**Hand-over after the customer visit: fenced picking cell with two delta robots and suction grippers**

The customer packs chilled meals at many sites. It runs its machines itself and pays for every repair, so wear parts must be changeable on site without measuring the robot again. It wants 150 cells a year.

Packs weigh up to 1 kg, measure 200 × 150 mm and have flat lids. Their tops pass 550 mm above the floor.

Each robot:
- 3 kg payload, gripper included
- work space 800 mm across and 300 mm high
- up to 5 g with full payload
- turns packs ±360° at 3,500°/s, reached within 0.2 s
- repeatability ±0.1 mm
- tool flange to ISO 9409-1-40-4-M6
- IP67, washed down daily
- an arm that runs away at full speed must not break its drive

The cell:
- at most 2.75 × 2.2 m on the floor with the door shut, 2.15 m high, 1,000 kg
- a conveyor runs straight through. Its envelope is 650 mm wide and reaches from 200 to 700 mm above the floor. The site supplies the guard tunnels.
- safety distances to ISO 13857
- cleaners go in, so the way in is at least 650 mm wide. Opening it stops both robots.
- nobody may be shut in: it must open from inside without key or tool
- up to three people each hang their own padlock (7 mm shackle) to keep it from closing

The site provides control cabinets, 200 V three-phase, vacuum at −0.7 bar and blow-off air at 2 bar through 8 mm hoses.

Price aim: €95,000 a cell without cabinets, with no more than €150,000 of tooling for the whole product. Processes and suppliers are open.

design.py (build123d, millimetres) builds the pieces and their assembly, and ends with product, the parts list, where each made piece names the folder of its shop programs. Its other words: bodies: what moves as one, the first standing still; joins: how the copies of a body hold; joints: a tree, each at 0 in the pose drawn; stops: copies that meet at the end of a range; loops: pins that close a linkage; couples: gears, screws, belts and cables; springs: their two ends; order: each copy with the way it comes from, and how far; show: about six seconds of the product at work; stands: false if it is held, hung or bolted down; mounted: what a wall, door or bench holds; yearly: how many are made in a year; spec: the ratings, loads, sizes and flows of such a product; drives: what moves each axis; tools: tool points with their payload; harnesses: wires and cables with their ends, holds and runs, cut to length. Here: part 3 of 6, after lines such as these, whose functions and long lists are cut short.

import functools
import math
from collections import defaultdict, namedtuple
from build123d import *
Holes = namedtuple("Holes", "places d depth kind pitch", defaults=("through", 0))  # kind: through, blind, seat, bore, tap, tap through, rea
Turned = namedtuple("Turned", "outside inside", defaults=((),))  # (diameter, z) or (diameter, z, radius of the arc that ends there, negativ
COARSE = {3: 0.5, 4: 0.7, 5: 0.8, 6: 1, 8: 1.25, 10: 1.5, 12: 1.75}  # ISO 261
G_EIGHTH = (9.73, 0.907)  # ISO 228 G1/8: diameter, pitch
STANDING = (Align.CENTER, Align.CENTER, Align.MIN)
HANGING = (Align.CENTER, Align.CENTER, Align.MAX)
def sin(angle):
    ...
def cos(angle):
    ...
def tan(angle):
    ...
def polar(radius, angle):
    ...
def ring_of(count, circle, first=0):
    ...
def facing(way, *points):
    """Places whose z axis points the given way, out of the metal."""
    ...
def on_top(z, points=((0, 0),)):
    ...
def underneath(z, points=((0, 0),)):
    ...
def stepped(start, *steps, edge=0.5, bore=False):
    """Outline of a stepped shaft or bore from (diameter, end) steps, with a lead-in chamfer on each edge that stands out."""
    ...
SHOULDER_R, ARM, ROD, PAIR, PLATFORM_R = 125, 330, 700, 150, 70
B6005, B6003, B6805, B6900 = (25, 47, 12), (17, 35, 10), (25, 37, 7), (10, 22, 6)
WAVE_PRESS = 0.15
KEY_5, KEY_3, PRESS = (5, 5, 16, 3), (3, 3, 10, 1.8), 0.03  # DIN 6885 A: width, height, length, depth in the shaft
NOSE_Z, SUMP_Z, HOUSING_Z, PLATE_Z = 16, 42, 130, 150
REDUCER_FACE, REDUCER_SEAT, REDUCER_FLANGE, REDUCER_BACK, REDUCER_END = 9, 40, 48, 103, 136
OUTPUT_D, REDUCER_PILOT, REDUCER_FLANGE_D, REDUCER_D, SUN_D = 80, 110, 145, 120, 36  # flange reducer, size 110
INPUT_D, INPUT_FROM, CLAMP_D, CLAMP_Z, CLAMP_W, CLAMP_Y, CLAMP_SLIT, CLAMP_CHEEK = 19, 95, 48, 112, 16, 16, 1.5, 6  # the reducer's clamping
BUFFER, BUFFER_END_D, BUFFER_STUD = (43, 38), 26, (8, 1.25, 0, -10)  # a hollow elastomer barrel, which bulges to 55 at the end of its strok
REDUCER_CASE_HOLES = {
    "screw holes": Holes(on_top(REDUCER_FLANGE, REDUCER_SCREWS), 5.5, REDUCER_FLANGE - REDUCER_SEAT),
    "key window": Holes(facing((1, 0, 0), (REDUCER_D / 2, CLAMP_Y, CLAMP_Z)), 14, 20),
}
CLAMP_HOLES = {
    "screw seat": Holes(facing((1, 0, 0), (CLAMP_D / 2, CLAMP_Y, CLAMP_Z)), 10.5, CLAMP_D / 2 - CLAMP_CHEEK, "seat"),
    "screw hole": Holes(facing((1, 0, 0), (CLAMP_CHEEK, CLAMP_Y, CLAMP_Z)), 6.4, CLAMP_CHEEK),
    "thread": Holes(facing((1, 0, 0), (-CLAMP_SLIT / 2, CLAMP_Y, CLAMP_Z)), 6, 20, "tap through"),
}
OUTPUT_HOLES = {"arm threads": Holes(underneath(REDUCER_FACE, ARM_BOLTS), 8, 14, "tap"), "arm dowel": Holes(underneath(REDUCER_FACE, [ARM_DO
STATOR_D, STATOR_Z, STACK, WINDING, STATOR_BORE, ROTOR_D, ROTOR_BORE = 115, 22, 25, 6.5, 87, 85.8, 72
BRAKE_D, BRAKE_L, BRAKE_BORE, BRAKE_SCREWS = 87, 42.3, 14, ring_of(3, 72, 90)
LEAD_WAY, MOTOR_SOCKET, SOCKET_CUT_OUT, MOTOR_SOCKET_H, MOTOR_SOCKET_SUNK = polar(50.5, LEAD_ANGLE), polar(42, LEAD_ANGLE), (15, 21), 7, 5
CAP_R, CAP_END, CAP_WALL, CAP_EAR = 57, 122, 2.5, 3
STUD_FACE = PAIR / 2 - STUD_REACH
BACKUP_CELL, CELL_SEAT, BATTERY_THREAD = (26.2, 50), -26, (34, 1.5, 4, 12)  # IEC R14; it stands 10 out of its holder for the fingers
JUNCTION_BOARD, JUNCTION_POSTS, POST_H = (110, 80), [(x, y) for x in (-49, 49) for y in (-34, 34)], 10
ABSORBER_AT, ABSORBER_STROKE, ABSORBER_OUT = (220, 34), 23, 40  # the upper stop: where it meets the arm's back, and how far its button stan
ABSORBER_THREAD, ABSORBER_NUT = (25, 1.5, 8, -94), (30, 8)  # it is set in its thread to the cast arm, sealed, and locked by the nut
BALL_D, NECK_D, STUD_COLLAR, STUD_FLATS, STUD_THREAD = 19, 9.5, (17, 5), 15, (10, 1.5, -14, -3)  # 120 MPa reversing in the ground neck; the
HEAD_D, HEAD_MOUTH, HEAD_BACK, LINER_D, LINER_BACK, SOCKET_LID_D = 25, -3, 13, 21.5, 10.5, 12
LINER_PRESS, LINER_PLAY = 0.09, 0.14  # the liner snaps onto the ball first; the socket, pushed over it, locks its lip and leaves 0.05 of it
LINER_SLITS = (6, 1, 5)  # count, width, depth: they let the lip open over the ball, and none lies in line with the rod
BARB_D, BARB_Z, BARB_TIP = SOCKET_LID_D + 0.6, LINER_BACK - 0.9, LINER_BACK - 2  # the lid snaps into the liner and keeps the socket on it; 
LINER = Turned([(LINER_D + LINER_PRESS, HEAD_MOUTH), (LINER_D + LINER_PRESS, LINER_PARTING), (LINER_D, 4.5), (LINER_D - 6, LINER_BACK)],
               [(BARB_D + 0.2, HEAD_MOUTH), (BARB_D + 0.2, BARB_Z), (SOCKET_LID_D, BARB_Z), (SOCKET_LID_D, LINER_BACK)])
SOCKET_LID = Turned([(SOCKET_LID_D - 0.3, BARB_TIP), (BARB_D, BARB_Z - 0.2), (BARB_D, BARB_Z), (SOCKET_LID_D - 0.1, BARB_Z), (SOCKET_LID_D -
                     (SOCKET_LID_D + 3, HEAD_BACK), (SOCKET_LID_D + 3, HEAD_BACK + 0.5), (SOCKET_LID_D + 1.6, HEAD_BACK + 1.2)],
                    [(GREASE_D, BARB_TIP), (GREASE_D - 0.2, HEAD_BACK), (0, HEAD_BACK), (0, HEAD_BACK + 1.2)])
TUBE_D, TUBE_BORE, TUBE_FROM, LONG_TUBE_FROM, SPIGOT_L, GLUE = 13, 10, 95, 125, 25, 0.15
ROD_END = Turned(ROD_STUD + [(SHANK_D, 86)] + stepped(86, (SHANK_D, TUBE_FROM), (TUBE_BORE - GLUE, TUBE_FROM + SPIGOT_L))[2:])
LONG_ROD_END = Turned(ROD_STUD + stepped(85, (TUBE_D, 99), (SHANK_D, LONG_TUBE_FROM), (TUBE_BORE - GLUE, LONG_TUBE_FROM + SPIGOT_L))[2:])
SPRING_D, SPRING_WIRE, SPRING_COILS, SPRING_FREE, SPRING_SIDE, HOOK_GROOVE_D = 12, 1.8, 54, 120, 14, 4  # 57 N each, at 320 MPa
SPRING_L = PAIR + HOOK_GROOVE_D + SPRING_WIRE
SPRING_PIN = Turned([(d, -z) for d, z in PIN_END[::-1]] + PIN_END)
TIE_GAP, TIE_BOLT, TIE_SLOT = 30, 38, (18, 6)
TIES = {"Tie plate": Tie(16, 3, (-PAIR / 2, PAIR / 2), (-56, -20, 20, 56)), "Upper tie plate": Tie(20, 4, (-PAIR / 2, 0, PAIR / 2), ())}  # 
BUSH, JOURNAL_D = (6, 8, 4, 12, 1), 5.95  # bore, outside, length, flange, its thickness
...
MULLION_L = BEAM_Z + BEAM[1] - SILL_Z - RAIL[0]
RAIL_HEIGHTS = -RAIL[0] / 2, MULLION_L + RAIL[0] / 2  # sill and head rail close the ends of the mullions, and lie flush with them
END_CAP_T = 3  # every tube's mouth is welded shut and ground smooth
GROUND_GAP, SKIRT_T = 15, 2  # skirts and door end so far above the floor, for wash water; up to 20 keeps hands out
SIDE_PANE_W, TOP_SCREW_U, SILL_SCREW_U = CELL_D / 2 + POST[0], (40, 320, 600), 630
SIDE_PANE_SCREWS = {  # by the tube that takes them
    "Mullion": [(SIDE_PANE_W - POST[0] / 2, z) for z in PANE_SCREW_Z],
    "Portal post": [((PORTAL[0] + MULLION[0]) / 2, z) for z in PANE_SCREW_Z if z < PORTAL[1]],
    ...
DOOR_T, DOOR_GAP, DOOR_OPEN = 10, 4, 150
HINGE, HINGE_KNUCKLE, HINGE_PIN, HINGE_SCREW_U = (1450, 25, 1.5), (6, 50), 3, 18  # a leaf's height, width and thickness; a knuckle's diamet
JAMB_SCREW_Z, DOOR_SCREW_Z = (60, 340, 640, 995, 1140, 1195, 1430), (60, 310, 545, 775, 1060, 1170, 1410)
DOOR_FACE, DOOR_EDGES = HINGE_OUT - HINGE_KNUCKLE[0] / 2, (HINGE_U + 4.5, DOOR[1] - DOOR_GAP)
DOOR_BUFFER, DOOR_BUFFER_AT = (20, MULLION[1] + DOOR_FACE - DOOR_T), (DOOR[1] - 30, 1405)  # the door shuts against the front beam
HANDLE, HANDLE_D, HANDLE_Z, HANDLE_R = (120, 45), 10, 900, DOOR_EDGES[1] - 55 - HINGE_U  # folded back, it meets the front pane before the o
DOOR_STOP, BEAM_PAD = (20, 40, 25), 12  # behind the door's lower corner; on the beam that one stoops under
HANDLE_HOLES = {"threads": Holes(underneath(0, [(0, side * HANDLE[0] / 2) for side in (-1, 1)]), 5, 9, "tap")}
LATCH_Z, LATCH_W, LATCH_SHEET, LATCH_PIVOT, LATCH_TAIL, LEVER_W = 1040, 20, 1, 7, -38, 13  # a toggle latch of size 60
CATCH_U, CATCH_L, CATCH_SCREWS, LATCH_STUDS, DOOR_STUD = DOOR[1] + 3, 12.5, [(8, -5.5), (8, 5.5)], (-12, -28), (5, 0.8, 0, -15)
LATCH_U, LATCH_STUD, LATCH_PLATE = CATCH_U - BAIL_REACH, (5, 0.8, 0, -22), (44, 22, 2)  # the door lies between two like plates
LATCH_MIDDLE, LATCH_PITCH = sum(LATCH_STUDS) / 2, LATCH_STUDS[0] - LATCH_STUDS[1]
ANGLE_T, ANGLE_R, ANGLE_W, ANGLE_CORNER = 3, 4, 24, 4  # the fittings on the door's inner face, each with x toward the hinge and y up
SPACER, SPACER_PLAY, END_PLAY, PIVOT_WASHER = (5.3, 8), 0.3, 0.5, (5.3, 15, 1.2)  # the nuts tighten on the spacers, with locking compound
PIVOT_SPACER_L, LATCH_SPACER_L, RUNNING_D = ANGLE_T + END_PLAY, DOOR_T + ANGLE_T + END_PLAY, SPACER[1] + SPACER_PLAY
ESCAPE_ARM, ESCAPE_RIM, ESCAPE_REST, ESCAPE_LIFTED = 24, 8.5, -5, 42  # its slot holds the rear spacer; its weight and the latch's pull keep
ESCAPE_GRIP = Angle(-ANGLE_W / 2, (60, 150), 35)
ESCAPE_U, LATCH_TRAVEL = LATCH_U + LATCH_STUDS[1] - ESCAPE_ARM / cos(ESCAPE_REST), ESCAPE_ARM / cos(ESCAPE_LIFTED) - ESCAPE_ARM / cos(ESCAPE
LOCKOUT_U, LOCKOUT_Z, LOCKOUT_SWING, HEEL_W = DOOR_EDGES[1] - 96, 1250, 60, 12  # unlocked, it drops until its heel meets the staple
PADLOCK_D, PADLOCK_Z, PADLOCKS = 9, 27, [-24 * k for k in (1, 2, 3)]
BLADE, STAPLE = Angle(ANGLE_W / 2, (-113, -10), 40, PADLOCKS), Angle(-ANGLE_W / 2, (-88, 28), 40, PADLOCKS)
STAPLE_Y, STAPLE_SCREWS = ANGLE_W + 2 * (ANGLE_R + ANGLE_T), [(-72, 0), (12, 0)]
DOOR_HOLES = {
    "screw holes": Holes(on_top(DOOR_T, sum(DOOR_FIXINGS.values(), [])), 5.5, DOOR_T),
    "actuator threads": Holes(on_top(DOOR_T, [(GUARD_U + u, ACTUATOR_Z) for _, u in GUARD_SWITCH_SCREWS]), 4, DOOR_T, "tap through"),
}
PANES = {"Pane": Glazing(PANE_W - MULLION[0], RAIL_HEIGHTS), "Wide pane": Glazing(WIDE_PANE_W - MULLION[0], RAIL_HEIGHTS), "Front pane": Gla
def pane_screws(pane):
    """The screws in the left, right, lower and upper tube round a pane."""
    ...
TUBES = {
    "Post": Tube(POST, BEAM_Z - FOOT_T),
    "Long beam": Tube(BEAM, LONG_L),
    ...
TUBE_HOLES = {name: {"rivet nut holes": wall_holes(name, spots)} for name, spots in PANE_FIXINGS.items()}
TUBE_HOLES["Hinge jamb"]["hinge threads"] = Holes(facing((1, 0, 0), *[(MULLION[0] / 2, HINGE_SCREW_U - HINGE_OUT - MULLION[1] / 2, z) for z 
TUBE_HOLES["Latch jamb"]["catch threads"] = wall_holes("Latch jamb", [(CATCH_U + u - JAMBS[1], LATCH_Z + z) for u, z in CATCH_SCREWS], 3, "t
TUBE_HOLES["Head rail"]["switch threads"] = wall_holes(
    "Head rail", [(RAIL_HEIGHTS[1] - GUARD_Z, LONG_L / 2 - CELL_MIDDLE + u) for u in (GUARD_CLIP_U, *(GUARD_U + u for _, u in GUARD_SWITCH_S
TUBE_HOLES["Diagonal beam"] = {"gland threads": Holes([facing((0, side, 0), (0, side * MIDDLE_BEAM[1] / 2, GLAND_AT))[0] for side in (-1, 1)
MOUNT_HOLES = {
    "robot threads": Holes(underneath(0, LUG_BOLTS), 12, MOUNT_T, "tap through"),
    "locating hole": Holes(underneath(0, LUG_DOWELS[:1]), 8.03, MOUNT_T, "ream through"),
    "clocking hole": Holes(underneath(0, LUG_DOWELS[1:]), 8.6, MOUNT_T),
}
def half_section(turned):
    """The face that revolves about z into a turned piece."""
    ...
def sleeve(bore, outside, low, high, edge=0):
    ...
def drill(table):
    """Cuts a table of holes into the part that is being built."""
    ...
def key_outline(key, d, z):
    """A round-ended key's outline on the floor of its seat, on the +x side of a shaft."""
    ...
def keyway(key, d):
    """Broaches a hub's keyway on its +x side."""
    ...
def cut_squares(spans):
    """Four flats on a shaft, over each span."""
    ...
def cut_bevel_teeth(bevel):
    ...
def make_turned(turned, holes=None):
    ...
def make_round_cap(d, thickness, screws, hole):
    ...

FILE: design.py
def make_liner():
    """It reaches past the ball's equator, and has a hole at its pole that the lid snaps into."""
    with BuildPart() as liner:
        revolve(half_section(LINER), Axis.Z)
        Sphere((BALL_D + LINER_PLAY) / 2, mode=Mode.SUBTRACT)
        count, width, depth = LINER_SLITS
        with BuildSketch(Plane.XY.offset(HEAD_MOUTH)):
            with PolarLocations(LINER_D / 2, count, start_angle=180 / count):
                Rectangle(6, width)
        extrude(amount=depth, taper=2, mode=Mode.SUBTRACT)
    return liner.part


def make_socket_lid():
    with BuildPart() as lid:
        revolve(half_section(SOCKET_LID), Axis.Z)
        with BuildSketch(Plane.XY.offset(BARB_TIP)):  # slits part its stem into four springy legs
            with PolarLocations(SOCKET_LID_D / 2, 4):
                Rectangle(4, 2)
        extrude(amount=HEAD_BACK - BARB_TIP, taper=2, mode=Mode.SUBTRACT)
    return lid.part


def make_rod_end():
    return make_turned(ROD_END)


def make_long_rod_end():
    return make_turned(LONG_ROD_END)


def make_spring_pin():
    return make_turned(SPRING_PIN)


def make_rod_spring():
    with BuildPart() as spring:
        revolve(sleeve(SPRING_D - 2 * SPRING_WIRE, SPRING_D, 0, SPRING_L), Axis.Z)
    return spring.part


def make_pivot_collar():
    return make_turned(PIVOT_COLLAR, PIVOT_COLLAR_HOLES)

def make_tie_plate(name="Tie plate"):
    with BuildPart() as plate:
        with BuildSketch():
            SlotCenterToCenter(PAIR, TIES[name].width)
            with GridLocations(2 * TIE_BOLT, 0, 2, 1):
                Circle(2.25, mode=Mode.SUBTRACT)
            for x in TIES[name].slots:
                with Locations((x, 0)):
                    SlotOverall(*TIE_SLOT, mode=Mode.SUBTRACT)
        extrude(amount=TIES[name].thickness)
        drill(TIE_HOLES[name])
    return plate.part


def make_upper_tie_plate():
    return make_tie_plate("Upper tie plate")


def make_tie_spacer():
    return make_turned(TIE_SPACER, TIE_SPACER_HOLES)


# ================================================================ Wrist pod
def capsule(rows):
    """A smooth body of elliptical sections, which stand at even steps on a curve through the rows."""
    guide, steps = Edge.make_spline([Vector(row) for row in rows]), 3 * len(rows) - 5
    with BuildPart() as shell:
        for z, width, depth in (guide @ (k / steps) for k in range(steps + 1)):
            with BuildSketch(Plane.XY.offset(z)):
                with BuildLine():
                    add(Edge.make_spline([Vector(x * width, y * depth) for x, y in ring_of(16, 1)], periodic=True, parameters=list(range(17))))
                make_face()
        loft()
    return shell.part


def pod_case_forms():
    return capsule(POD_CASE_ROWS), capsule(POD_CASE_ROOM)


def pod_cover_forms():
    with BuildPart() as cover:
        add(capsule(POD_COVER_ROWS))
        with Locations(*facing((0, 1, 0), (0, POD_SOCKET_Y - POD_STOCK, POD_SOCKET_Z))):  # a boss for the socket
            Cone(POD_SOCKET_FLANGE / 2 + 1, POD_SOCKET_FLANGE / 2 + 5, 14, align=STANDING)
    return cover.part, capsule(POD_COVER_ROOM)


def make_pod_case():
    body, room = pod_case_forms()
    with BuildPart() as case:
        add(body)
        add(room, mode=Mode.SUBTRACT)
        split(bisect_by=Plane.XY.offset(POD_SEAM), keep=Keep.BOTTOM)
        drill(POD_CASE_HOLES)
    return case.part


def pod_panel():
    with BuildSketch(Plane.XZ.offset(-POD_PANEL_Y)) as panel:
        with Locations((0, POD_PANEL_Z)):
            SlotOverall(*POD_PANEL, rotation=90)
    return panel.sketch


def make_pod_cover():
    body, room = pod_cover_forms()
    with BuildPart() as cover:
        add(body)
        add(room, mode=Mode.SUBTRACT)
        split(bisect_by=Plane.XY.offset(POD_SEAM), keep=Keep.TOP)
        extrude(pod_panel(), 5, dir=(0, -1, 0), mode=Mode.SUBTRACT)
        drill(POD_COVER_HOLES)
    return cover.part


def make_pod_trunnion():
    return make_turned(TRUNNION)


def make_drive_shaft():
    with BuildPart() as shaft:
        revolve(half_section(DRIVE_SHAFT), Axis.Z)
        cut_squares(DRIVE_SQUARES)
    return shaft.part


# ================================================================ Platform and wrist
@functools.cache
def platform_body():
    with BuildPart() as platform:
        with BuildSketch(Plane.XY.offset(-BAR / 2)) as rim:
            Circle(BOWL_R)
            with PolarLocations(PLATFORM_R - BAR / 2, 3, -90):
                Rectangle(2 * BAR, 2 * STUD_FACE + 2)
            with PolarLocations(PLATFORM_R + 24, 3, -90):
                Circle(27, mode=Mode.SUBTRACT)
            fillet(rim.vertices().filter_by(lambda corner: math.hypot(corner.X, corner.Y) > PLATFORM_R), 1.5)
        extrude(amount=BAR)
        revolve(half_section(Turned([(2 * WRIST_R, WRIST_UNDER - 1), (2 * WRIST_R, -48), (2 * BOWL_R - 2, -BAR / 2)])), Axis.Z)
        with BuildSketch(Plane(INPUT).offset(-12)):  # the input shaft's boss
            Circle(INPUT_BOSS_D / 2)
            Rectangle(INPUT_BOSS_D, 30, align=(Align.CENTER, Align.MIN))
        extrude(amount=-69)
        split(bisect_by=Plane.XY.offset(WRIST_UNDER - 1), keep=Keep.TOP)
        with BuildSketch(Plane.XY.offset(-BAR / 2 + 2)):  # the band that bridges the notch
            with Locations((0, -PLATFORM_R)):
                Circle(BAND_R)
                Rectangle(2 * BAND_R, 40, align=(Align.CENTER, Align.MIN))
        extrude(amount=BAND_Z + BAR / 2 - 2)
        with Locations((*TORQUE_PIN_AT, TORQUE_PIN_Z)):
            Cylinder(6, 52, align=STANDING)
            Box(18, 6, 40, align=(Align.MAX, Align.CENTER, Align.MIN))
    return platform.part


@functools.cache
def platform_room():
    """The bowl, the notch for the universal joint and the drain holes."""
    with BuildPart() as room:
        with BuildSketch(Plane.XY.offset(BAR / 2)):
            with Locations((0, -PLATFORM_R)):
                Circle(NOTCH / 2)
                Rectangle(NOTCH, 45, align=(Align.CENTER, Align.MIN))
        extrude(amount=-70)
        with Locations((0, -PLATFORM_R, BAR / 2)):  # the cartridge's flange passes between the bars
            Box(NOTCH, 2 * BAR, BAR - 2, align=HANGING)
        split(bisect_by=Plane(INPUT).offset(CARTRIDGE_SEAT + 1), keep=Keep.TOP)
        bowl = revolve(half_section(Turned([(0, DOME_Z), (46, DOME_Z), (50, BOWL_FLOOR), (2 * WRIST_R, BOWL_FLOOR), (2 * BOWL_ROOM_R, -7), (2 * BOWL_ROOM_R, BAR / 2)])), Axis.Z, mode=Mode.PRIVATE)
        with Locations(INPUT * Pos(0, 0, CARTRIDGE_SEAT + 1)):
            boss = Cylinder(INPUT_BOSS_D / 2, 40, align=HANGING, mode=Mode.PRIVATE)
        add(bowl - boss)
        with Locations(*on_top(0, DRAINS)):
            Cylinder(DRAIN_D / 2, 50, align=HANGING)
    return room.part


def make_platform():
    with BuildPart() as platform:
        add(platform_body())
        add(platform_room(), mode=Mode.SUBTRACT)
        drill(PLATFORM_HOLES)
    return platform.part


def make_cartridge():
    return make_turned(CARTRIDGE, CARTRIDGE_HOLES)


def make_ring(size):
    with BuildPart() as ring:
        revolve(sleeve(*size[:2], 0, size[2]), Axis.Z)
    return ring.part


def make_mesh_shim():
    bore, outside, thickness = MESH_SHIM
    with BuildPart() as shim:
        add(make_round_cap(outside, thickness, CARTRIDGE_SCREWS, 3.4))
        Hole(bore / 2)
    return shim.part


def make_bevel_pinion():
    with BuildPart() as pinion:
        revolve(half_section(PINION_SHAFT), Axis.Z)
        cut_squares(PINION_SQUARES)
        drill(PINION_SHAFT_HOLES)
        cut_bevel_teeth(WRIST_PINION)
    return pinion.part


def make_bevel_wheel():
    with BuildPart() as wheel:
        revolve(half_section(BEVEL_WHEEL_BLANK), Axis.Z)
        keyway(KEY_3, B6805[0])
        cut_bevel_teeth(WRIST_WHEEL)
    return wheel.part


def make_tool_flange():
    with BuildPart() as flange:
        revolve(half_section(SPINDLE), Axis.Z)
        extrude(key_outline(KEY_3, B6805[0], WRIST_KEY_Z), KEY_3[1], mode=Mode.SUBTRACT)
        drill(SPINDLE_HOLES)
    return flange.part


def make_bearing_retainer():
    return make_turned(RETAINER, RETAINER_HOLES)


# ================================================================ Gripper
def make_gripper_plate():
    with BuildPart() as plate:
        with BuildSketch() as outline:
            Rectangle(2 * CUP_X + CUP_BLOCK[0], CUP_BLOCK[1])
            Rectangle(CUP_BLOCK[1], UNION_D - 2)
            fillet(outline.vertices(), 4)
            with Locations(*GRIPPER_SCREWS, *[block * Pos(*spot) for block in CUP_BLOCKS for spot in BLOCK_SCREWS]):
                Circle(2.75, mode=Mode.SUBTRACT)
            Circle(WRIST_BORE / 2, mode=Mode.SUBTRACT)
        extrude(amount=GRIPPER_PLATE_T)
    return plate.part


def cup_block_outline():
    with BuildSketch(Plane.YZ) as outline:
        with Locations((0, GRIPPER_UNDER)):
            Rectangle(CUP_BLOCK[1], CUP_BLOCK_TOP - GRIPPER_UNDER, align=(Align.CENTER, Align.MIN))
        chamfer(outline.vertices().group_by(Axis.Y)[0], CUP_BLOCK_BEVEL)
        fillet(outline.vertices(), 1.5)
    return outline.sketch


def make_cup_block():
    with BuildPart() as block:
        extrude(cup_block_outline(), CUP_BLOCK[0] / 2, both=True)
        drill(CUP_BLOCK_HOLES)
    return block.part


def gripper_outline():
    with BuildSketch(Plane.XZ) as outline:
        with Locations((0, GAUGE_Z)):
            Rectangle(GRIPPER[0], GRIPPER[2])
        chamfer(outline.vertices(), GRIPPER_BEVEL)
        fillet(outline.vertices(), 1.5)
    return outline.sketch


def make_gripper_body():
    with BuildPart() as body:
        extrude(gripper_outline(), GRIPPER[1] / 2, both=True)
        drill(GRIPPER_HOLES)
    return body.part


def make_with_flats(turned, flats, holes=None):
    """A turned piece with two spanner flats below a height."""
    with BuildPart() as piece:
        revolve(half_section(turned), Axis.Z)
        drill(holes or {})
        with Locations((0, 0, flats[1])):
            with PolarLocations(flats[0] / 2 + 5, 2):
                Box(10, 20, 10, align=HANGING, mode=Mode.SUBTRACT)
    return piece.part


def make_cup_stem():
    return make_with_flats(CUP_STEM, STEM_FLATS, CUP_STEM_HOLES)


def make_torque_pin():
    return make_with_flats(TORQUE_PIN, TORQUE_PIN_FLATS)


def make_cup_bar():
    with BuildPart() as bar:
        with BuildSketch():
            SlotCenterToCenter(2 * CUP_X, 24)
            with Locations(*CUPS):
                Circle(5.1, mode=Mode.SUBTRACT)
        extrude(amount=CUP_BAR_T)
    return bar.part


# ================================================================ Cell
def make_tube(name):
    """A box section along z, its width along x, with mitred ends."""
    (width, height, wall), length, mitres = TUBES[name]
    with BuildPart() as tube:
        with BuildSketch(Plane.XY.offset(-width)):
            RectangleRounded(width, height, 2 * wall)
            RectangleRounded(width - 2 * wall, height - 2 * wall, wall, mode=Mode.SUBTRACT)
        extrude(amount=length + 2 * width)
        for z, mitre, keep in zip((0, length), mitres, (Keep.TOP, Keep.BOTTOM)):
            split(bisect_by=Plane((0, 0, z), z_dir=(-sin(mitre), 0, cos(mitre))), keep=keep)
        drill(TUBE_HOLES.get(name, {}))
    return tube.part


def make_foot_plate():
    with BuildPart() as plate:
        with BuildSketch():
            RectangleRounded(FOOT, FOOT, 10)
            with GridLocations(FOOT - 50, FOOT - 50, 2, 2):
                Circle(9, mode=Mode.SUBTRACT)  # for floor anchors
            Circle(9, mode=Mode.SUBTRACT)  # vents the post
        extrude(amount=FOOT_T)
    return plate.part


def make_mount_ring():
    with BuildPart() as ring:
        revolve(sleeve(*MOUNT_RING, 0, MOUNT_T), Axis.Z)
        drill(MOUNT_HOLES)
    return ring.part


def make_end_cap(section):
    width, height, wall = section
    with BuildPart() as cap:
        with BuildSketch():
            RectangleRounded(width, height, 2 * wall)
        extrude(amount=END_CAP_T)
    return cap.part


def make_skirt(rail):
    """It hangs from y = 0 under a lower rail."""
    with BuildPart() as skirt:
        Box(TUBES[rail].length, RAIL_Z - GROUND_GAP, SKIRT_T, align=(Align.CENTER, Align.MAX, Align.MIN))
    return skirt.part


def make_skirt_end():
    """It closes the way round a skirt's end, beside the door."""
    with BuildPart() as end:
        Box(SKIRT_T, RAIL_Z - GROUND_GAP, RAIL[1] - 4 * RAIL[2] - SKIRT_T, align=(Align.CENTER, Align.MAX, Align.MIN))
    return end.part


def make_door_stop():
    with BuildPart() as stop:
        Box(*DOOR_STOP, align=(Align.MAX, Align.MIN, Align.MAX))
        fillet(stop.edges().group_by(Axis.X)[0], 4)
    return stop.part


def make_pane(name="Pane"):
    span, (low, high), margin = PANES[name]
    with BuildPart() as pane:
        with BuildSketch():
            with Locations((0, (low + high) / 2)):
                RectangleRounded(span + 2 * margin, high - low + 2 * PANE_MARGIN, 5)
            with Locations(*sum(pane_screws(name), [])):
                Circle(PANE_HOLE / 2, mode=Mode.SUBTRACT)
        extrude(amount=PANE_T)
    return pane.part


def make_wide_pane():
    return make_pane("Wide pane")


def make_front_pane():
    return make_pane("Front pane")


def make_door_pane():
    with BuildPart() as pane:
        with BuildSketch():
            with Locations((sum(DOOR_EDGES) / 2, (MULLION_L - DOOR_GAP + GROUND_GAP - SILL_Z) / 2)):
                RectangleRounded(DOOR_EDGES[1] - DOOR_EDGES[0], MULLION_L - DOOR_GAP + SILL_Z - GROUND_GAP, 5)
            with Locations((LATCH_U + LATCH_MIDDLE + LATCH_TRAVEL / 2, LATCH_Z)):
                SlotCenterToCenter(LATCH_PITCH + LATCH_TRAVEL, RUNNING_D, mode=Mode.SUBTRACT)
        extrude(amount=DOOR_T)
        drill(DOOR_HOLES)
    return pane.part


def make_latch_plate():
    with BuildPart() as plate:
        with BuildSketch():
            RectangleRounded(*LATCH_PLATE[:2], ANGLE_CORNER)
            with GridLocations(LATCH_PITCH, 0, 2, 1):
                Circle(SPACER[0] / 2, mode=Mode.SUBTRACT)
        extrude(amount=LATCH_PLATE[2])
    return plate.part


def flange_face(angle):
    """The flat of a flange, with y from the end of its bend."""
    (start, end), bend = angle.span, ANGLE_R + ANGLE_T
    with BuildSketch() as face:
        Polygon((start, 0), (end, 0), (end, angle.height - bend), (start, angle.height - bend), align=None)
        fillet(face.vertices().group_by(Axis.Y)[-1], ANGLE_CORNER)
        for x in angle.holes:
            with Locations((x, PADLOCK_Z - bend)):
                Circle(PADLOCK_D / 2, mode=Mode.SUBTRACT)
    return face.sketch


def make_angle(foot, angle):
    """A flat foot with one flange."""
    (start, end), bend, side = angle.span, ANGLE_R + ANGLE_T, math.copysign(1, angle.edge)
    with BuildPart() as piece:
        extrude(foot, ANGLE_T, dir=(0, 0, 1))
        with BuildSketch(Plane.YZ.offset(start)):
            with Locations((angle.edge, bend)):
                Circle(bend)
                Circle(ANGLE_R, mode=Mode.SUBTRACT)
                Rectangle(bend, bend, align=(Align.MIN if side > 0 else Align.MAX, Align.MAX), mode=Mode.INTERSECT)
        extrude(amount=end - start)
        extrude(Pos(0, angle.edge + side * ANGLE_R, bend) * Rot(90, 0, 0) * flange_face(angle), ANGLE_T, dir=(0, side, 0))
    return piece.part


def escape_lever_foot():
    low, high = (ESCAPE_ARM * tan(angle) for angle in (ESCAPE_REST, ESCAPE_LIFTED))
    nose, top, half, end = -ESCAPE_ARM - ESCAPE_RIM, high + ESCAPE_RIM, ANGLE_W / 2, ESCAPE_GRIP.span[1]
    with BuildSketch() as foot:
        Polygon((nose, -half), (end, -half), (end, half), (half, half), (ESCAPE_RIM - ESCAPE_ARM, top), (nose, top), align=None)
        fillet(foot.vertices().sort_by_distance((end, -half))[1:], ESCAPE_RIM)
        Circle(RUNNING_D / 2, mode=Mode.SUBTRACT)
        with Locations((-ESCAPE_ARM, (low + high) / 2)):
            SlotCenterToCenter(high - low - SPACER_PLAY, RUNNING_D, rotation=90, mode=Mode.SUBTRACT)
    return foot.sketch


def make_escape_lever():
    return make_angle(escape_lever_foot(), ESCAPE_GRIP)


def lockout_blade_foot():
    drop = (ANGLE_W - HEEL_W) / 2
    rest = STAPLE_Y + STAPLE.edge - math.sqrt((ANGLE_R + ANGLE_T) ** 2 - ANGLE_R**2)  # where the heel meets the outside of the staple's bend
    heel = (rest - HEEL_W / 2 + drop * cos(LOCKOUT_SWING)) / sin(LOCKOUT_SWING)
    with BuildSketch() as foot:
        Rectangle(-BLADE.span[0], ANGLE_W, align=(Align.MAX, Align.CENTER))
        fillet(foot.vertices().sort_by_distance((BLADE.span[0], -ANGLE_W))[0], ANGLE_CORNER)
        Circle(ANGLE_W / 2)
        with Locations((heel / 2, -drop)):
            SlotCenterToCenter(heel, HEEL_W)
        fillet(foot.vertices().sort_by_distance((ANGLE_W / 2, HEEL_W / 2 - drop))[0], ANGLE_CORNER)
        Circle(RUNNING_D / 2, mode=Mode.SUBTRACT)
    return foot.sketch


def make_lockout_blade():
    return make_angle(lockout_blade_foot(), BLADE)


def lockout_staple_foot():
    start, end = STAPLE.span
    with BuildSketch() as foot:
        with Locations(((start + end) / 2, 0)):
            Rectangle(end - start, ANGLE_W)
        fillet(foot.vertices().group_by(Axis.Y)[-1], ANGLE_CORNER)
        with Locations(*STAPLE_SCREWS):
            Circle(DOOR_HOLES["screw holes"].d / 2, mode=Mode.SUBTRACT)
    return foot.sketch


def make_lockout_staple():
    return make_angle(lockout_staple_foot(), STAPLE)


def make_side_pane():
    low, high = RAIL_HEIGHTS[0] - PANE_MARGIN, RAIL_HEIGHTS[1] + PANE_MARGIN
    with BuildPart() as pane:
        with BuildSketch() as outline:
            Polygon((PORTAL[0] / 2, low), (SIDE_PANE_W, low), (SIDE_PANE_W, high), (3, high), (3, PORTAL[1]), (PORTAL[0] / 2, PORTAL[1]), align=None)
            fillet(outline.vertices(), 5)
            with Locations(*sum(SIDE_PANE_SCREWS.values(), [])):
                Circle(PANE_HOLE / 2, mode=Mode.SUBTRACT)
        extrude(amount=PANE_T)
    return pane.part


# ================================================================ Bought parts
def hexagon(flats, z):
    with BuildSketch(Plane.XY.offset(z)) as outline:
        RegularPolygon(flats / 2, 6, major_radius=False)
    return outline.sketch


def make_cap_screw(d, length):
    head, key = {3: (5.5, 2.5), 4: (7, 3), 5: (8.5, 4), 6: (10, 5), 8: (13, 6), 10: (16, 8), 12: (18, 10)}[d]  # ISO 4762
    with BuildPart() as screw:
        revolve(half_section(Turned([(0.8 * d, -length), (d, 0.1 * d - length), (d, 0), (head, 0), (head, 0.9 * d), (0.9 * head, d)])), Axis.Z)
        extrude(hexagon(key, d), -0.55 * d, mode=Mode.SUBTRACT)
    return screw.part


def make_button_screw(length):
    with BuildPart() as screw:  # ISO 7380 M5
        revolve(half_section(Turned([(4, -length), (5, 0.5 - length), (5, 0), (9.5, 0), (9.5, 0.4), (3.8, 2.75, 4.5)])), Axis.Z)
        extrude(hexagon(3, 2.75), -1.65, mode=Mode.SUBTRACT)
    return screw.part


def make_pane_screw():
    with BuildPart() as screw:  # ISO 7380-2 M5 x 20
        revolve(half_section(Turned([(4, -20), (5, -19.5), (5, 0), (11.8, 0), (11.8, 1), (8.3, 1), (3.8, 2.75, 4.5)])), Axis.Z)
        extrude(hexagon(3, 2.75), -1.65, mode=Mode.SUBTRACT)
    return screw.part


def make_rivet_nut():
    with BuildPart() as nut:
        revolve(half_section(Turned(stepped(-18, (RIVET_NUT_D, 0), (13, RIVET_NUT_HEAD), edge=0))), Axis.Z)
        revolve(half_section(Turned(stepped(-16.5, (5, -6.5), (5.6, RIVET_NUT_HEAD), edge=0))), Axis.Z, mode=Mode.SUBTRACT)
    return nut.part


def make_earth_stud():
    return make_turned(Turned([(6.5, 0), (6.5, 1), (5, 1), (5, 11.5), (4, 12)]))


def make_roll_pin():
    with BuildPart() as pin:
        revolve(sleeve(1.8, 3, 0, YOKE_HUB[0], edge=0.3), Axis.Z)
        Box(3, 0.4, YOKE_HUB[0], align=(Align.MIN, Align.CENTER, Align.MIN), mode=Mode.SUBTRACT)
    return pin.part


def make_o_ring(bore, cord):
    with BuildPart() as ring:
        Torus((bore + cord) / 2, cord / 2)
    return ring.part


def make_hexagon_bolt(length):
    with BuildPart() as bolt:  # ISO 4017 M4
        extrude(hexagon(7, 0), 2.8)
        Cylinder(2, length, align=HANGING)
    return bolt.part


def make_tapping_screw():
    return make_turned(Turned([(0.6, -9.5), (2.9, -7.2), (2.9, 0), (5.5, 0), (5.5, 1.4), (3.6, 2.4)]))


def make_nut(d, flats, height):
    with BuildPart() as nut:
        extrude(hexagon(flats, 0), height)
        Hole(d / 2)
    return nut.part


def make_pin(d, length):
    return make_turned(Turned(stepped(0, (d, length), edge=d / 10)))


def make_key(key):
    with BuildPart() as bar:
        with BuildSketch():
            SlotOverall(key[2], key[0])
        extrude(amount=key[1])
        chamfer(bar.faces().filter_by(Plane.XY).edges(), 0.3 if key[0] > 4 else 0.2)
    return bar.part


def make_circlip(groove, outside, thickness):
    with BuildPart() as clip:
        revolve(sleeve(groove, outside, 0, thickness), Axis.Z)
        Box(outside, groove / 6, 5, align=(Align.MIN, Align.CENTER, Align.CENTER), mode=Mode.SUBTRACT)
    return clip.part


def make_inner_ring(bearing):
    bore, outside, width = bearing
    with BuildPart() as ring:
        revolve(sleeve(bore, bore + 0.32 * (outside - bore), 0, width), Axis.Z)
        revolve(sleeve(bore + 0.2 * (outside - bore), outside, 0.3 * width, 0.7 * width), Axis.Z, mode=Mode.SUBTRACT)  # the raceway
    return ring.part


def make_outer_ring(bearing):
    """The outer ring with its balls and shields."""
    bore, outside, width = bearing
    with BuildPart() as ring:
        revolve(sleeve(outside - 0.3 * (outside - bore), outside, 0, width), Axis.Z)
        revolve(sleeve(bore + 0.32 * (outside - bore) + 0.1, outside, 0.3, width - 0.3), Axis.Z)
        revolve(sleeve(bore + 0.2 * (outside - bore) + 0.1, outside, 0.3 * width + 0.02, 0.7 * width - 0.02), Axis.Z)
    return ring.part


def make_reducer_case():
    """Ring gear, output bearings and seals, with a lantern that reaches into the gear plate."""
    return make_turned(Turned(stepped(NOSE_Z, (REDUCER_PILOT - 0.02, REDUCER_SEAT), (REDUCER_FLANGE_D, REDUCER_FLANGE), (REDUCER_D, HOUSING_Z - 1), (REDUCER_PILOT - 0.02, REDUCER_END), edge=1),
                              stepped(NOSE_Z, (OUTPUT_D + 0.05, 59.9), (96, 95.1), (SUN_D + 0.1, REDUCER_BACK), (98, REDUCER_END), edge=0, bore=True)), REDUCER_CASE_HOLES)

def make_reducer_output():
    return make_turned(Turned(stepped(REDUCER_FACE, (OUTPUT_D - 0.02, 60), (94, 95))), {
        "centring": Holes(underneath(REDUCER_FACE), 40, 6, "bore"), "room for the sun": Holes(on_top(95), SUN_D + 0.2, 15.1, "seat"), **OUTPUT_HOLES})


def make_reducer_sun():
    """The first sun gear, on a slit hub that clamps the motor's shaft."""
    low, high = CLAMP_Z - CLAMP_W / 2, CLAMP_Z + CLAMP_W / 2
    with BuildPart() as sun:
        revolve(half_section(Turned(stepped(80, (SUN_D, low), (CLAMP_D, high)))), Axis.Z)
        with Locations((0, CLAMP_D / 2, low)):
            Box(CLAMP_SLIT, CLAMP_D, CLAMP_W, align=STANDING, mode=Mode.SUBTRACT)
            Box(CLAMP_D, CLAMP_D, 1, align=HANGING, mode=Mode.SUBTRACT)
        drill({"bore": Holes(on_top(high), INPUT_D, high - INPUT_FROM + 2, "bore"), **CLAMP_HOLES})
    return sun.part


def make_wave_washer(size, sheet):
    rise = (size[2] - sheet) / 2
    rims = [Edge.make_spline([(*polar(d / 2, angle), rise + (rise + WAVE_PRESS) * cos(3 * angle)) for angle in range(0, 360, 10)], periodic=True) for d in size[:2]]
    with BuildPart() as washer:
        extrude(Face.make_surface_from_curves(*rims), sheet, dir=(0, 0, 1))
    return washer.part


def make_lip_seal(seal):
    """The air side, with the dust lip, lies on z = 0."""
    bore, outside, width = seal
    shape = [(0.93, 0), (1, 0.1), (1, 0.9), (0.93, 1), (0.72, 1), (0.72, 0.28), (0.3, 0.28), (0.34, 0.95), (0.22, 0.95), (0, 0.72), (0.2, 0.28), (0, 0.06), (0, 0)]
    with BuildPart() as ring:
        with BuildSketch(Plane.XZ):
            Polygon(*[((bore + across * (outside - bore)) / 2, along * width) for across, along in shape], align=None)
        revolve(axis=Axis.Z)
    return ring.part


def make_bush():
    bore, outside, length, flange, thickness = BUSH
    with BuildPart() as bush:
        with Locations((0, 0, thickness - length)):
            Cylinder(outside / 2, length, align=STANDING)
        chamfer(bush.edges().filter_by(GeomType.CIRCLE).sort_by(Axis.Z)[0], 0.5, 0.5 * tan(30), reference=bush.faces().filter_by(GeomType.CYLINDER)[0])
        Cylinder(flange / 2, thickness, align=STANDING)
        Cylinder(bore / 2, 3 * length, mode=Mode.SUBTRACT)
        rims = bush.edges().filter_by(GeomType.CIRCLE).group_by(Axis.Z)[-1].sort_by(SortBy.RADIUS)
        chamfer(rims[0], 0.3 * thickness)
        fillet(rims[-1], 0.2 * thickness)
    return bush.part


def make_screw_plug():
    with BuildPart() as plug:  # DIN 908 M12 x 1.5
        revolve(half_section(Turned(stepped(-12, (12, 0), (17, 3)))), Axis.Z)
        extrude(hexagon(6, 3), -7, mode=Mode.SUBTRACT)
    return plug.part


def make_buffer():
    """A profile damper with its fixing screw, which is reached through the open end."""
    (d, height), floor = BUFFER, 9
    belly = (d - BUFFER_END_D) / 2
    with BuildPart() as damper:
        revolve(half_section(Turned([(BUFFER_STUD[0], BUFFER_STUD[3]), (BUFFER_STUD[0], 0), (BUFFER_END_D, 0), (BUFFER_END_D, height, belly / 2 + height**2 / belly / 8)])), Axis.Z)
        revolve(sleeve(0, 14, floor, height), Axis.Z, mode=Mode.SUBTRACT)
        extrude(hexagon(6, floor), -4, mode=Mode.SUBTRACT)
    return damper.part


def make_shock_absorber():
    """Its seat is z = 0, and its plunger stands out."""
    d, _, front, tail = ABSORBER_THREAD
    button = ABSORBER_OUT - 5
    with BuildPart() as absorber:
        revolve(half_section(Turned(stepped(tail, (d, front), edge=1) + [(8, front), (8, button), (17, button), (17, ABSORBER_OUT - 1), (10, ABSORBER_OUT)])), Axis.Z)
        extrude(hexagon(19, front), button - ABSORBER_STROKE - front)
    return absorber.part


def make_stator():
    with BuildPart() as stator:
        revolve(sleeve(STATOR_BORE, STATOR_D, STATOR_Z, STATOR_Z + STACK), Axis.Z)
        revolve(sleeve(STATOR_BORE + 2.6, STATOR_D - 5.6, STATOR_Z - WINDING, STATOR_Z + STACK + WINDING, edge=2), Axis.Z)
        with Locations((0, 0, STATOR_Z - WINDING), (0, 0, STATOR_Z + STACK + WINDING)):
            with PolarLocations(50, 24, 7.5):
                Box(14, 1.3, 1.5 * WINDING, mode=Mode.SUBTRACT)  # between the coils
    return stator.part


def make_rotor():
    with BuildPart() as rotor:
        revolve(sleeve(ROTOR_BORE, ROTOR_D, STATOR_Z - 2, STATOR_Z + STACK + 2), Axis.Z)
        with PolarLocations(ROTOR_D / 2, 8):
            Box(6, 1.5, 200, mode=Mode.SUBTRACT)  # between the magnets
    return rotor.part


def make_brake():
    with BuildPart() as brake:
        revolve(half_section(Turned(stepped(0, (BRAKE_D, 6), (BRAKE_D - 5, 12), (BRAKE_D, BRAKE_L)), stepped(0, (25, 5.9), (64, 12.1), (25, BRAKE_L), edge=0, bore=True))), Axis.Z)
        with Locations(*BRAKE_SCREWS):
            Hole(2.15)
    return brake.part


def make_brake_disc():
    with BuildPart() as disc:
        revolve(half_section(Turned(stepped(6, (62, 12), (24, 24), edge=0), stepped(6, (BRAKE_BORE, 24), edge=0, bore=True))), Axis.Z)
        keyway(KEY_5, BRAKE_BORE)
    return disc.part


def make_motor_socket():
    width, length = SOCKET_CUT_OUT
    with BuildPart() as socket:
        Box(width, length, MOTOR_SOCKET_SUNK, align=HANGING)
        with BuildSketch(Plane.YZ):  # the barbs of its two spring ears
            Polygon((-length / 2 - 0.5, -CAP_WALL - 0.1), (-length / 2, -CAP_WALL - 1), (length / 2, -CAP_WALL - 1), (length / 2 + 0.5, -CAP_WALL - 0.1), align=None)
        extrude(amount=2, both=True)
        Box(width + 3, length + 3, MOTOR_SOCKET_H, align=STANDING)
        with Locations((0, 0, MOTOR_SOCKET_H)):
            Box(13.4, 18.8, 11, align=HANGING, mode=Mode.SUBTRACT)
    return socket.part


def make_standoff():
    flats, pitch = 5.5, COARSE[3]
    with BuildPart() as post:
        Cylinder(0.59 * flats, POST_H, align=STANDING)
        chamfer(post.edges().filter_by(GeomType.CIRCLE), 0.08 * flats)
        with BuildSketch():
            RegularPolygon(flats / 2, 6, major_radius=False, rotation=30)
        extrude(amount=POST_H, mode=Mode.INTERSECT)
        with Locations((0, 0, POST_H)):
            Cylinder(1.5, 6, align=HANGING, mode=Mode.SUBTRACT)
        Cylinder(1.5 - 0.65 * pitch, 1.5 * pitch, align=HANGING)
        with Locations((0, 0, -1.5 * pitch)):
            Cylinder(1.5, 6 - 1.5 * pitch, align=HANGING)
        chamfer(post.edges().group_by(Axis.Z)[0], 0.6 * pitch)
    return post.part


def make_panel_socket(thread, flange, coupling, height, back=-10):
    with BuildPart() as socket:
        revolve(half_section(Turned(stepped(back, (thread, 0), (flange, 3), (coupling, height)))), Axis.Z)
        with Locations((0, 0, 4)):
            Cylinder(coupling / 2 - 1.5, height, align=STANDING, mode=Mode.SUBTRACT)
    return socket.part


def make_wrist_socket(thread, flange):
    return make_panel_socket(thread[0], flange, COUPLING_THREAD[0], COUPLING_THREAD[3], thread[3])


def make_battery_box():
    with BuildPart() as box:
        revolve(half_section(Turned(stepped(CELL_SEAT - 3, (37, -10), (40, 0), (50, BATTERY_THREAD[2]), (BATTERY_THREAD[0], BATTERY_THREAD[3])))), Axis.Z)
        with Locations((0, 0, CELL_SEAT)):
            Cylinder(BACKUP_CELL[0] / 2 + 0.3, 60, align=STANDING, mode=Mode.SUBTRACT)
    return box.part


def make_battery_cap():
    d, _, low, _ = BATTERY_THREAD
    pole = CELL_SEAT + BACKUP_CELL[1]
    with BuildPart() as cap:
        revolve(sleeve(0, 46, low, pole + 7, edge=0.5), Axis.Z)
        revolve(sleeve(0, d, low, pole + 2.5), Axis.Z, mode=Mode.SUBTRACT)
        revolve(sleeve(0, 10, pole, pole + 2.5), Axis.Z)  # its contact
        with Locations((0, 0, pole + 7)):
            Box(30, 3, 5, mode=Mode.SUBTRACT)  # coin slot
    return cap.part


def make_backup_cell():
    return make_turned(Turned(stepped(0, (BACKUP_CELL[0], BACKUP_CELL[1] - 1.5), (7.5, BACKUP_CELL[1]))))


def make_angled_plug():
    """It sits on a wrist socket; the cable leaves along +x."""
    with BuildPart() as plug:
        revolve(half_section(Turned([(19, 4), (19, 13), (16, 14), (16, 21), (8, 25, 4)])), Axis.Z)
        with Locations((0, 0, 18)):
            Cone(6.5, 5, 22, rotation=(0, 90, 0), align=STANDING)
        Cylinder(7, 11, align=STANDING, mode=Mode.SUBTRACT)
    return plug.part


def make_outlet_plug():
    with BuildPart() as plug:
        revolve(half_section(Turned([(19, 4), (19, 13), (15, 14), (10, 26)])), Axis.Z)
        Cylinder(7, 11, align=STANDING, mode=Mode.SUBTRACT)
    return plug.part


def make_hose_gland():
    with BuildPart() as gland:
        revolve(half_section(Turned([(25, -9), (25, 0), (36, 0), (36, 20), (32, 24), (25, GLAND_L)])), Axis.Z)
        extrude(hexagon(38, 0), GLAND_NUT)
        Hole(HOSE_BUNDLE / 2 + 0.25)
    return gland.part


def make_elbow_gland():
    with BuildPart() as gland:
        Cylinder(12.5, 9, align=HANGING)
        extrude(hexagon(38, 0), GLAND_NUT)
        Hole(10.5)
        with BuildSketch(Plane.XY.offset(GLAND_NUT)):
            Circle(16)
            Circle(10.5, mode=Mode.SUBTRACT)
        revolve(axis=Axis((GLAND_BEND_R, 0, GLAND_NUT), (0, 1, 0)), revolution_arc=GLAND_BEND)
        nose = revolve(half_section(Turned([(36, 0), (36, 14), (26, 28)], [(21, 0), (HOSE_BUNDLE + 0.5, 12), (HOSE_BUNDLE + 0.5, 28)])), Axis.Z, mode=Mode.PRIVATE)
        with Locations(GLAND_NOSE):
            add(nose)
    return gland.part


def make_hose_clip():
    with BuildPart() as clip:
        Box(12, 18, 2, align=STANDING)
        with BuildSketch(Plane.YZ):
            with Locations((0, HOSE_BUNDLE / 2 + 3)):
                Circle(HOSE_BUNDLE / 2 + 2)
                Circle(HOSE_BUNDLE / 2, mode=Mode.SUBTRACT)
        extrude(amount=4, both=True)
    return clip.part


def make_cable_clip(d):
    """A hinged ring on an M4 stud; the cable runs along x."""
    with BuildPart() as clip:
        revolve(half_section(Turned([(4, -5), (4, 0), (9, 0), (9, 3)])), Axis.Z)
        with BuildSketch(Plane.YZ):
            with Locations((0, d / 2 + 4)):
                Circle(d / 2 + 2)
                Circle(d / 2, mode=Mode.SUBTRACT)
        extrude(amount=5, both=True)
    return clip.part


def make_rod_tube(upper_end):
    with BuildPart() as tube:
        revolve(sleeve(TUBE_BORE, TUBE_D, TUBE_FROM, ROD - upper_end), Axis.Z)
    return tube.part


def make_gearhead_case():
    """Ring gear and output bearing, over a lantern round the clamping hub."""
    low, high = SHAFT_HUB_Z
    return make_turned(Turned(stepped(POD_FLOOR - 3, (GEARHEAD_PILOT, POD_FLOOR), (GEARHEAD_D, GEARHEAD_TOP)),
                              stepped(POD_FLOOR - 3, (20, low - 0.5), (SHAFT_HUB_D + 1, high + 0.9), (41.05, GEARHEAD_TOP - 10), (20, GEARHEAD_TOP - 3), (30, GEARHEAD_TOP), edge=0, bore=True)), GEARHEAD_HOLES)


GEARHEAD_HOLES = {
    "case threads": Holes(underneath(POD_FLOOR, GEARHEAD_SCREWS), 4, 9, "tap"),
    "motor threads": Holes(on_top(GEARHEAD_TOP, WRIST_MOTOR_SCREWS), 3, 8, "tap"),
    "key windows": Holes(facing((1, 0, 0), *[(GEARHEAD_D / 2, *spot) for spot in SHAFT_HUB_SCREWS]), 7.5, GEARHEAD_D / 2 - SHAFT_HUB_CHEEK),
}


def make_gearhead_carrier():
    """The planet carrier. Its slit hub clamps the round shaft, and a square bore above that takes the torque."""
    (low, high), top = SHAFT_HUB_Z, GEARHEAD_TOP - 10.1
    with BuildPart() as carrier:
        revolve(half_section(Turned(stepped(low, (SHAFT_HUB_D, high + 1), (41, top), edge=0), stepped(low, (SHAFT_D, high + 1), (SQUARE - 1, SHAFT_TOP + 1), (12.2, top), edge=0.3, bore=True))), Axis.Z)
        with Locations((0, 0, high + 1)):
            Box(SQUARE, SQUARE, SHAFT_TOP - high, align=STANDING, mode=Mode.SUBTRACT)
        with Locations((0, SHAFT_HUB_D / 2, high)):
            Box(CLAMP_SLIT, SHAFT_HUB_D, high - low, align=HANGING, mode=Mode.SUBTRACT)
            Box(2 * SHAFT_HUB_D, SHAFT_HUB_D, 1, align=HANGING, mode=Mode.SUBTRACT)
        drill(SHAFT_HUB_HOLES)
    return carrier.part


def make_gearhead_sun():
    low, high = SHAFT_TOP + 2, GEARHEAD_TOP - 5
    return make_turned(Turned(stepped(low, (12, high), edge=0), stepped(low, (8.03, high), edge=0, bore=True)))


def make_wrist_motor():
    with BuildPart() as motor:
        revolve(half_section(Turned(stepped(GEARHEAD_TOP - 2.5, (30, GEARHEAD_TOP), (GEARHEAD_D, 502), (48, WRIST_MOTOR_TOP), edge=1))), Axis.Z)
        revolve(half_section(Turned(stepped(GEARHEAD_TOP - 3, (8.1, 455.9), (29, 496.1), (8.1, 508), edge=0))), Axis.Z, mode=Mode.SUBTRACT)
        with Locations(*on_top(GEARHEAD_TOP + 6, WRIST_MOTOR_SCREWS)):
            Cylinder(4, 90, align=STANDING, mode=Mode.SUBTRACT)
            Cylinder(1.7, 6, align=HANGING, mode=Mode.SUBTRACT)
        for x, *size in WRIST_SOCKETS.values():
            with Locations((x, 0, WRIST_MOTOR_TOP)):
                Box(*size, align=HANGING, mode=Mode.SUBTRACT)
    return motor.part


def make_wrist_rotor():
    return make_turned(Turned(stepped(SHAFT_TOP + 4, (8, 456), (28, 496), (8, 507), edge=0)))


def yoke_fork(hub):
    """The fork's eyes lie on the x axis, the hub along +z."""
    with BuildPart() as fork:
        Sphere(YOKE_R)
        with BuildSketch(Plane.YZ):
            Circle(YOKE_W / 2)
            Polygon((YOKE_W / 2, 0), (YOKE_HUB[0] / 2 - 1, YOKE_R), (1 - YOKE_HUB[0] / 2, YOKE_R), (-YOKE_W / 2, 0), align=None)
        extrude(amount=YOKE_R + 1, both=True, mode=Mode.INTERSECT)
        revolve(sleeve(0, YOKE_HUB[0], YOKE_ROOM_R + 0.2, hub, edge=0.5), Axis.Z)
        Sphere(YOKE_ROOM_R, mode=Mode.SUBTRACT)
        Cylinder(3.03, 60, rotation=(0, 90, 0), mode=Mode.SUBTRACT)
    return fork.part


def make_yoke():
    with BuildPart() as yoke:
        add(yoke_fork(YOKE_HUB[1]))
        Box(SQUARE, SQUARE, 80, mode=Mode.SUBTRACT)
        with Locations((0, 0, YOKE_PIN_Z)):  # cross-drilled both ways for the pin
            Cylinder(1.5, 30, rotation=(0, 90, 0), mode=Mode.SUBTRACT)
            Cylinder(1.5, 30, rotation=(90, 0, 0), mode=Mode.SUBTRACT)
    return yoke.part


def make_slip_yoke():
    with BuildPart() as yoke:
        add(yoke_fork(SLIP_HUB))
        with Locations((0, 0, SLIP_SQUARE)):
            Box(SQUARE, SQUARE, SLIP_SQUARE - SHAFT_FOOT + SLIP, align=HANGING, mode=Mode.SUBTRACT)
            Cylinder(SHAFT_D / 2, SLIP_HUB, align=STANDING, mode=Mode.SUBTRACT)
    return yoke.part


def make_spider():
    with BuildPart() as spider:
        Sphere(YOKE_ROOM_R - 0.15)
        Cylinder(3, 2 * YOKE_R, rotation=(0, 90, 0))
        Cylinder(3, 2 * YOKE_R, rotation=(90, 0, 0))
    return spider.part


UNION_PORTS = {"left vacuum": 120, "right vacuum": 60, "left blow-off": 215, "right blow-off": 242}
UNION_PORT_Z = UNION_UNDER + 6
UNION_HOLES = {
    "screw holes": Holes(on_top(FLANGE_Z, FLANGE_SCREWS), 6.6, 13),
    "screw seats": Holes(underneath(UNION_UNDER, FLANGE_SCREWS), 11, FLANGE_Z - UNION_UNDER - 12, "seat"),
    "pin hole": Holes(on_top(FLANGE_Z, FLANGE_PIN), 6.02, 8, "seat"),
    "gripper threads": Holes(underneath(UNION_UNDER, GRIPPER_SCREWS), 5, 11, "tap"),
    "port faces": Holes([Rot(0, 0, a) * facing((1, 0, 0), (UNION_D / 2, 0, UNION_PORT_Z))[0] for a in UNION_PORTS.values()], 11, 1, "seat"),
    "ports": Holes([Rot(0, 0, a) * facing((1, 0, 0), (UNION_D / 2 - 1, 0, UNION_PORT_Z))[0] for a in UNION_PORTS.values()], 5, 4.5, "tap through"),
}


def make_union_rotor():
    with BuildPart() as rotor:
        revolve(half_section(Turned(stepped(UNION_UNDER, (UNION_D, UNION_RING[0] - 0.1), (UNION_CORE_D, UNION_RING[1] + 0.1), (UNION_CORE_D + 4, FLANGE_Z + 3), edge=0.3),
                                    stepped(UNION_UNDER, (WRIST_BORE, FLANGE_Z), (FLANGE_D + 0.04, FLANGE_Z + 3), edge=0.3, bore=True))), Axis.Z)
        drill(UNION_HOLES)
    return rotor.part


def make_union_ring():
    """It stands still: a fork takes the platform's torque pin, and an arm carries the four-tube coupling clear of the turning gripper."""
    reach, width, thickness = HOSE_ARM
    with BuildPart() as ring:
        with BuildSketch(Plane.XY.offset(UNION_RING[0])):
            RectangleRounded(UNION_D, UNION_D, 6)
            with Locations(*[Rot(0, 0, -turn) * Pos(TORQUE_PIN_AT[0] - 2, TORQUE_PIN_AT[1]) for turn in UNION_TURN.values()]):
                RectangleRounded(32, 28, 3)
                with Locations((2, 0)):
                    SlotOverall(10, 6.1, mode=Mode.SUBTRACT)
            Circle(UNION_CORE_D / 2 + 0.05, mode=Mode.SUBTRACT)
        extrude(amount=UNION_RING[1] - UNION_RING[0])
        with BuildSketch(Plane.XY.offset(UNION_RING[0])):
            SlotCenterPoint(polar((reach + UNION_D / 2 + 6) / 2, HOSE_ARM_ANGLE), polar(reach, HOSE_ARM_ANGLE), width)
        extrude(amount=thickness)
        drill(UNION_RING_HOLES)
    return ring.part


def make_union_coupling():
    """A swivel elbow under the ring's arm; the hoses leave toward +x and downward."""
    with BuildPart() as coupling:
        Cylinder(COUPLING_D / 2 + 1, 2 * COUPLING_DROP + 2, align=HANGING)
        fillet(coupling.edges().sort_by(Axis.Z)[0], 3)
        with Locations(COUPLING_MOUTH):
            Cylinder(COUPLING_D / 2, COUPLING_L, align=HANGING)
        Cylinder(COUPLING_STEM[0] / 2, COUPLING_STEM[2], align=STANDING)
    return coupling.part


def make_vacuum_filter():
    with BuildPart() as case:
        with Locations((0, 0, FILTER_Z)):
            Box(*FILTER)
        chamfer(case.edges().filter_by(Axis.Z), 2)
        with Locations(*FILTER_PORTS):
            Cylinder(FILTER_NIPPLE[0] / 2, FILTER_NIPPLE[1], align=STANDING)
        drill({"screw holes": Holes(facing((1, 0, 0), *[(FILTER[0] / 2, *spot) for spot in FILTER_SCREWS]), 4.5, FILTER[0])})
    return case.part


def make_vacuum_switch():
    with BuildPart() as switch:
        revolve(half_section(Turned(stepped(-4, (5, 0), (11, SWITCH_L - 4), (6, SWITCH_L)))), Axis.Z)
        extrude(hexagon(12, 0), 5)
    return switch.part


def make_port_plug():
    with BuildPart() as plug:
        Cylinder(2.5, 4, align=HANGING)
        extrude(hexagon(8, 0), 3)
    return plug.part


def make_push_in_fitting(thread, flats):
    with BuildPart() as fitting:
        revolve(half_section(Turned(stepped(-4, (thread, 0), (9, FITTING_L - 2), (7, FITTING_L - 1), (9, FITTING_L), edge=0))), Axis.Z)
        extrude(hexagon(flats, 0), 4)
        Hole(1.25)
    return fitting.part


GAUGE_D, GAUGE_NECK, GAUGE_FRONT = 39, 8, 34


def make_gauge_stem():
    with BuildPart() as stem:
        Box(14, 14, GAUGE_NECK, align=STANDING)
        Cylinder(G_EIGHTH[0] / 2, 8, align=HANGING)
        chamfer(stem.edges().group_by(Axis.Z)[0], G_EIGHTH[1] / 2)
        Cylinder(2, 10, align=HANGING)
        Cylinder(1, 12, align=HANGING, mode=Mode.SUBTRACT)
    return stem.part


def make_gauge_case():
    with BuildPart() as case:
        with Locations((0, 0, GAUGE_NECK)):
            Cylinder(GAUGE_D / 2 - 1, GAUGE_FRONT - GAUGE_NECK, align=STANDING)
        fillet(case.edges().group_by(Axis.Z)[0], 2)
        with Locations((0, 0, GAUGE_FRONT)):
            Cylinder(GAUGE_D / 2, 6, align=HANGING)
            fillet(case.edges().group_by(Axis.Z)[-1], 0.9)
            Cylinder(GAUGE_D / 2 - 2.5, 5, align=HANGING, mode=Mode.SUBTRACT)
    return case.part


def make_gauge_dial():
    with BuildPart() as dial:
        with BuildSketch(Plane.XY.offset(GAUGE_FRONT - 5)):
            Circle(GAUGE_D / 2 - 2.6)
            for radius, count, length, width in ((0.385, 51, 0.03, 0.005), (0.37, 11, 0.06, 0.012)):
                with PolarLocations(GAUGE_D * radius, count, -45, 270, endpoint=True):
                    Rectangle(GAUGE_D * length, GAUGE_D * width, mode=Mode.SUBTRACT)
        extrude(amount=0.5)
    return dial.part


def make_gauge_pointer():
    with BuildPart() as pointer:
        with BuildSketch(Plane.XY.offset(GAUGE_FRONT - 4.3)):
            Circle(GAUGE_D * 0.05)
            Polygon(*[(GAUGE_D * x, GAUGE_D * y) for x, y in ((-0.025, -0.13), (0.025, -0.13), (0.004, 0.36), (-0.004, 0.36))], rotation=-135, align=None)
        extrude(amount=0.5)
    return pointer.part


def make_cup_fitting():
    with BuildPart() as fitting:
        revolve(half_section(Turned(stepped(-13, (18, -9), (30, -6), (G_EIGHTH[0], 10)))), Axis.Z)
        extrude(hexagon(22, 0), -6)
        Hole(2.5)
    return fitting.part


def make_cup_bellows():
    folds = [(44, -41), (54, -36), (55, -33), (47, -30), (55, -26), (54, -21), (48, -14), (34, -9)]
    return make_turned(Turned(folds, [(d - 4, z) for d, z in folds[:-2]] + [(44, -15), (34, -12), (18, -12), (18, -9)]))


def make_cup_lip():
    return make_turned(Turned([(60, -59), (60, -57), (52, -51), (49, -45), (50, -41)], [(57, -59), (47, -51), (40, -44), (40, -41)]))


def make_magnet():
    return make_turned(Turned(stepped(0, (6, 3), edge=0.2)))


def make_hinge_leaf(on_door):
    """The axis is z. Shut, the door's leaf lies along +x, and the jamb's, which has the pin and both end knuckles, along +y."""
    (height, width, thickness), (d, pitch) = HINGE, HINGE_KNUCKLE
    along, foot = Rot(0, 0, 0 if on_door else 90), (MULLION_L - height) / 2
    with BuildPart() as leaf:
        with BuildSketch(along * Pos(0, 0, foot)):
            Circle(d / 2)
            with Locations((0, d / 2)):
                Rectangle(width, thickness, align=(Align.MIN, Align.MAX))
        extrude(amount=height)
        with Locations(*[(0, 0, foot + (k + 0.5) * pitch) for k in range(not on_door, height // pitch, 2)]):  # room for the other leaf's knuckles
            Box(d + 0.6, d + 0.6, pitch + 0.2 * on_door, mode=Mode.SUBTRACT)
        with Locations((0, 0, foot)):
            Cylinder(HINGE_PIN / 2 + 0.05 * on_door, height, align=STANDING, mode=Mode.SUBTRACT if on_door else Mode.ADD)
        spots = facing((0, 1, 0), *[(HINGE_SCREW_U, d / 2, z) for z in (DOOR_SCREW_Z if on_door else JAMB_SCREW_Z)])
        drill({"screw holes": Holes([along * spot for spot in spots], 5.5, thickness)})
    return leaf.part


def make_door_handle():
    span, height = HANDLE
    with BuildPart() as handle:
        with BuildLine(Plane.YZ) as bow:
            FilletPolyline((-span / 2, 0), (-span / 2, height), (span / 2, height), (span / 2, 0), radius=1.5 * HANDLE_D)
        with BuildSketch():
            with Locations((0, -span / 2)):
                Circle(HANDLE_D / 2)
        sweep(path=bow.line)
        drill(HANDLE_HOLES)
    return handle.part


def make_door_buffer():
    d, height = DOOR_BUFFER
    return make_turned(Turned([(DOOR_STUD[0], DOOR_STUD[3]), (DOOR_STUD[0], 0), (d, 0), (d, height - d / 2), (0, height, d / 2)]))


def make_beam_pad():
    """An angle of foam; its inner corner lies on the beam's lower front edge."""
    length = DOOR[1] - DOOR[0] - 2 * DOOR_GAP
    with BuildPart() as pad:
        with Locations((0, 0, BEAM_PAD)):
            Box(length, BEAM_PAD, BEAM[0] + BEAM_PAD, align=(Align.CENTER, Align.MAX, Align.MAX))
        Box(length, BEAM_PAD, BEAM_PAD, align=(Align.CENTER, Align.MIN, Align.MIN))
    return pad.part


def make_cap_nut():
    with BuildPart() as nut:  # DIN 1587 M5
        extrude(hexagon(8, 0), 4)
        revolve(half_section(Turned([(7.5, 4), (7.5, 6.25), (0, 10, 3.75)])), Axis.Z)
        Cylinder(2.5, 7.5, align=STANDING, mode=Mode.SUBTRACT)
    return nut.part
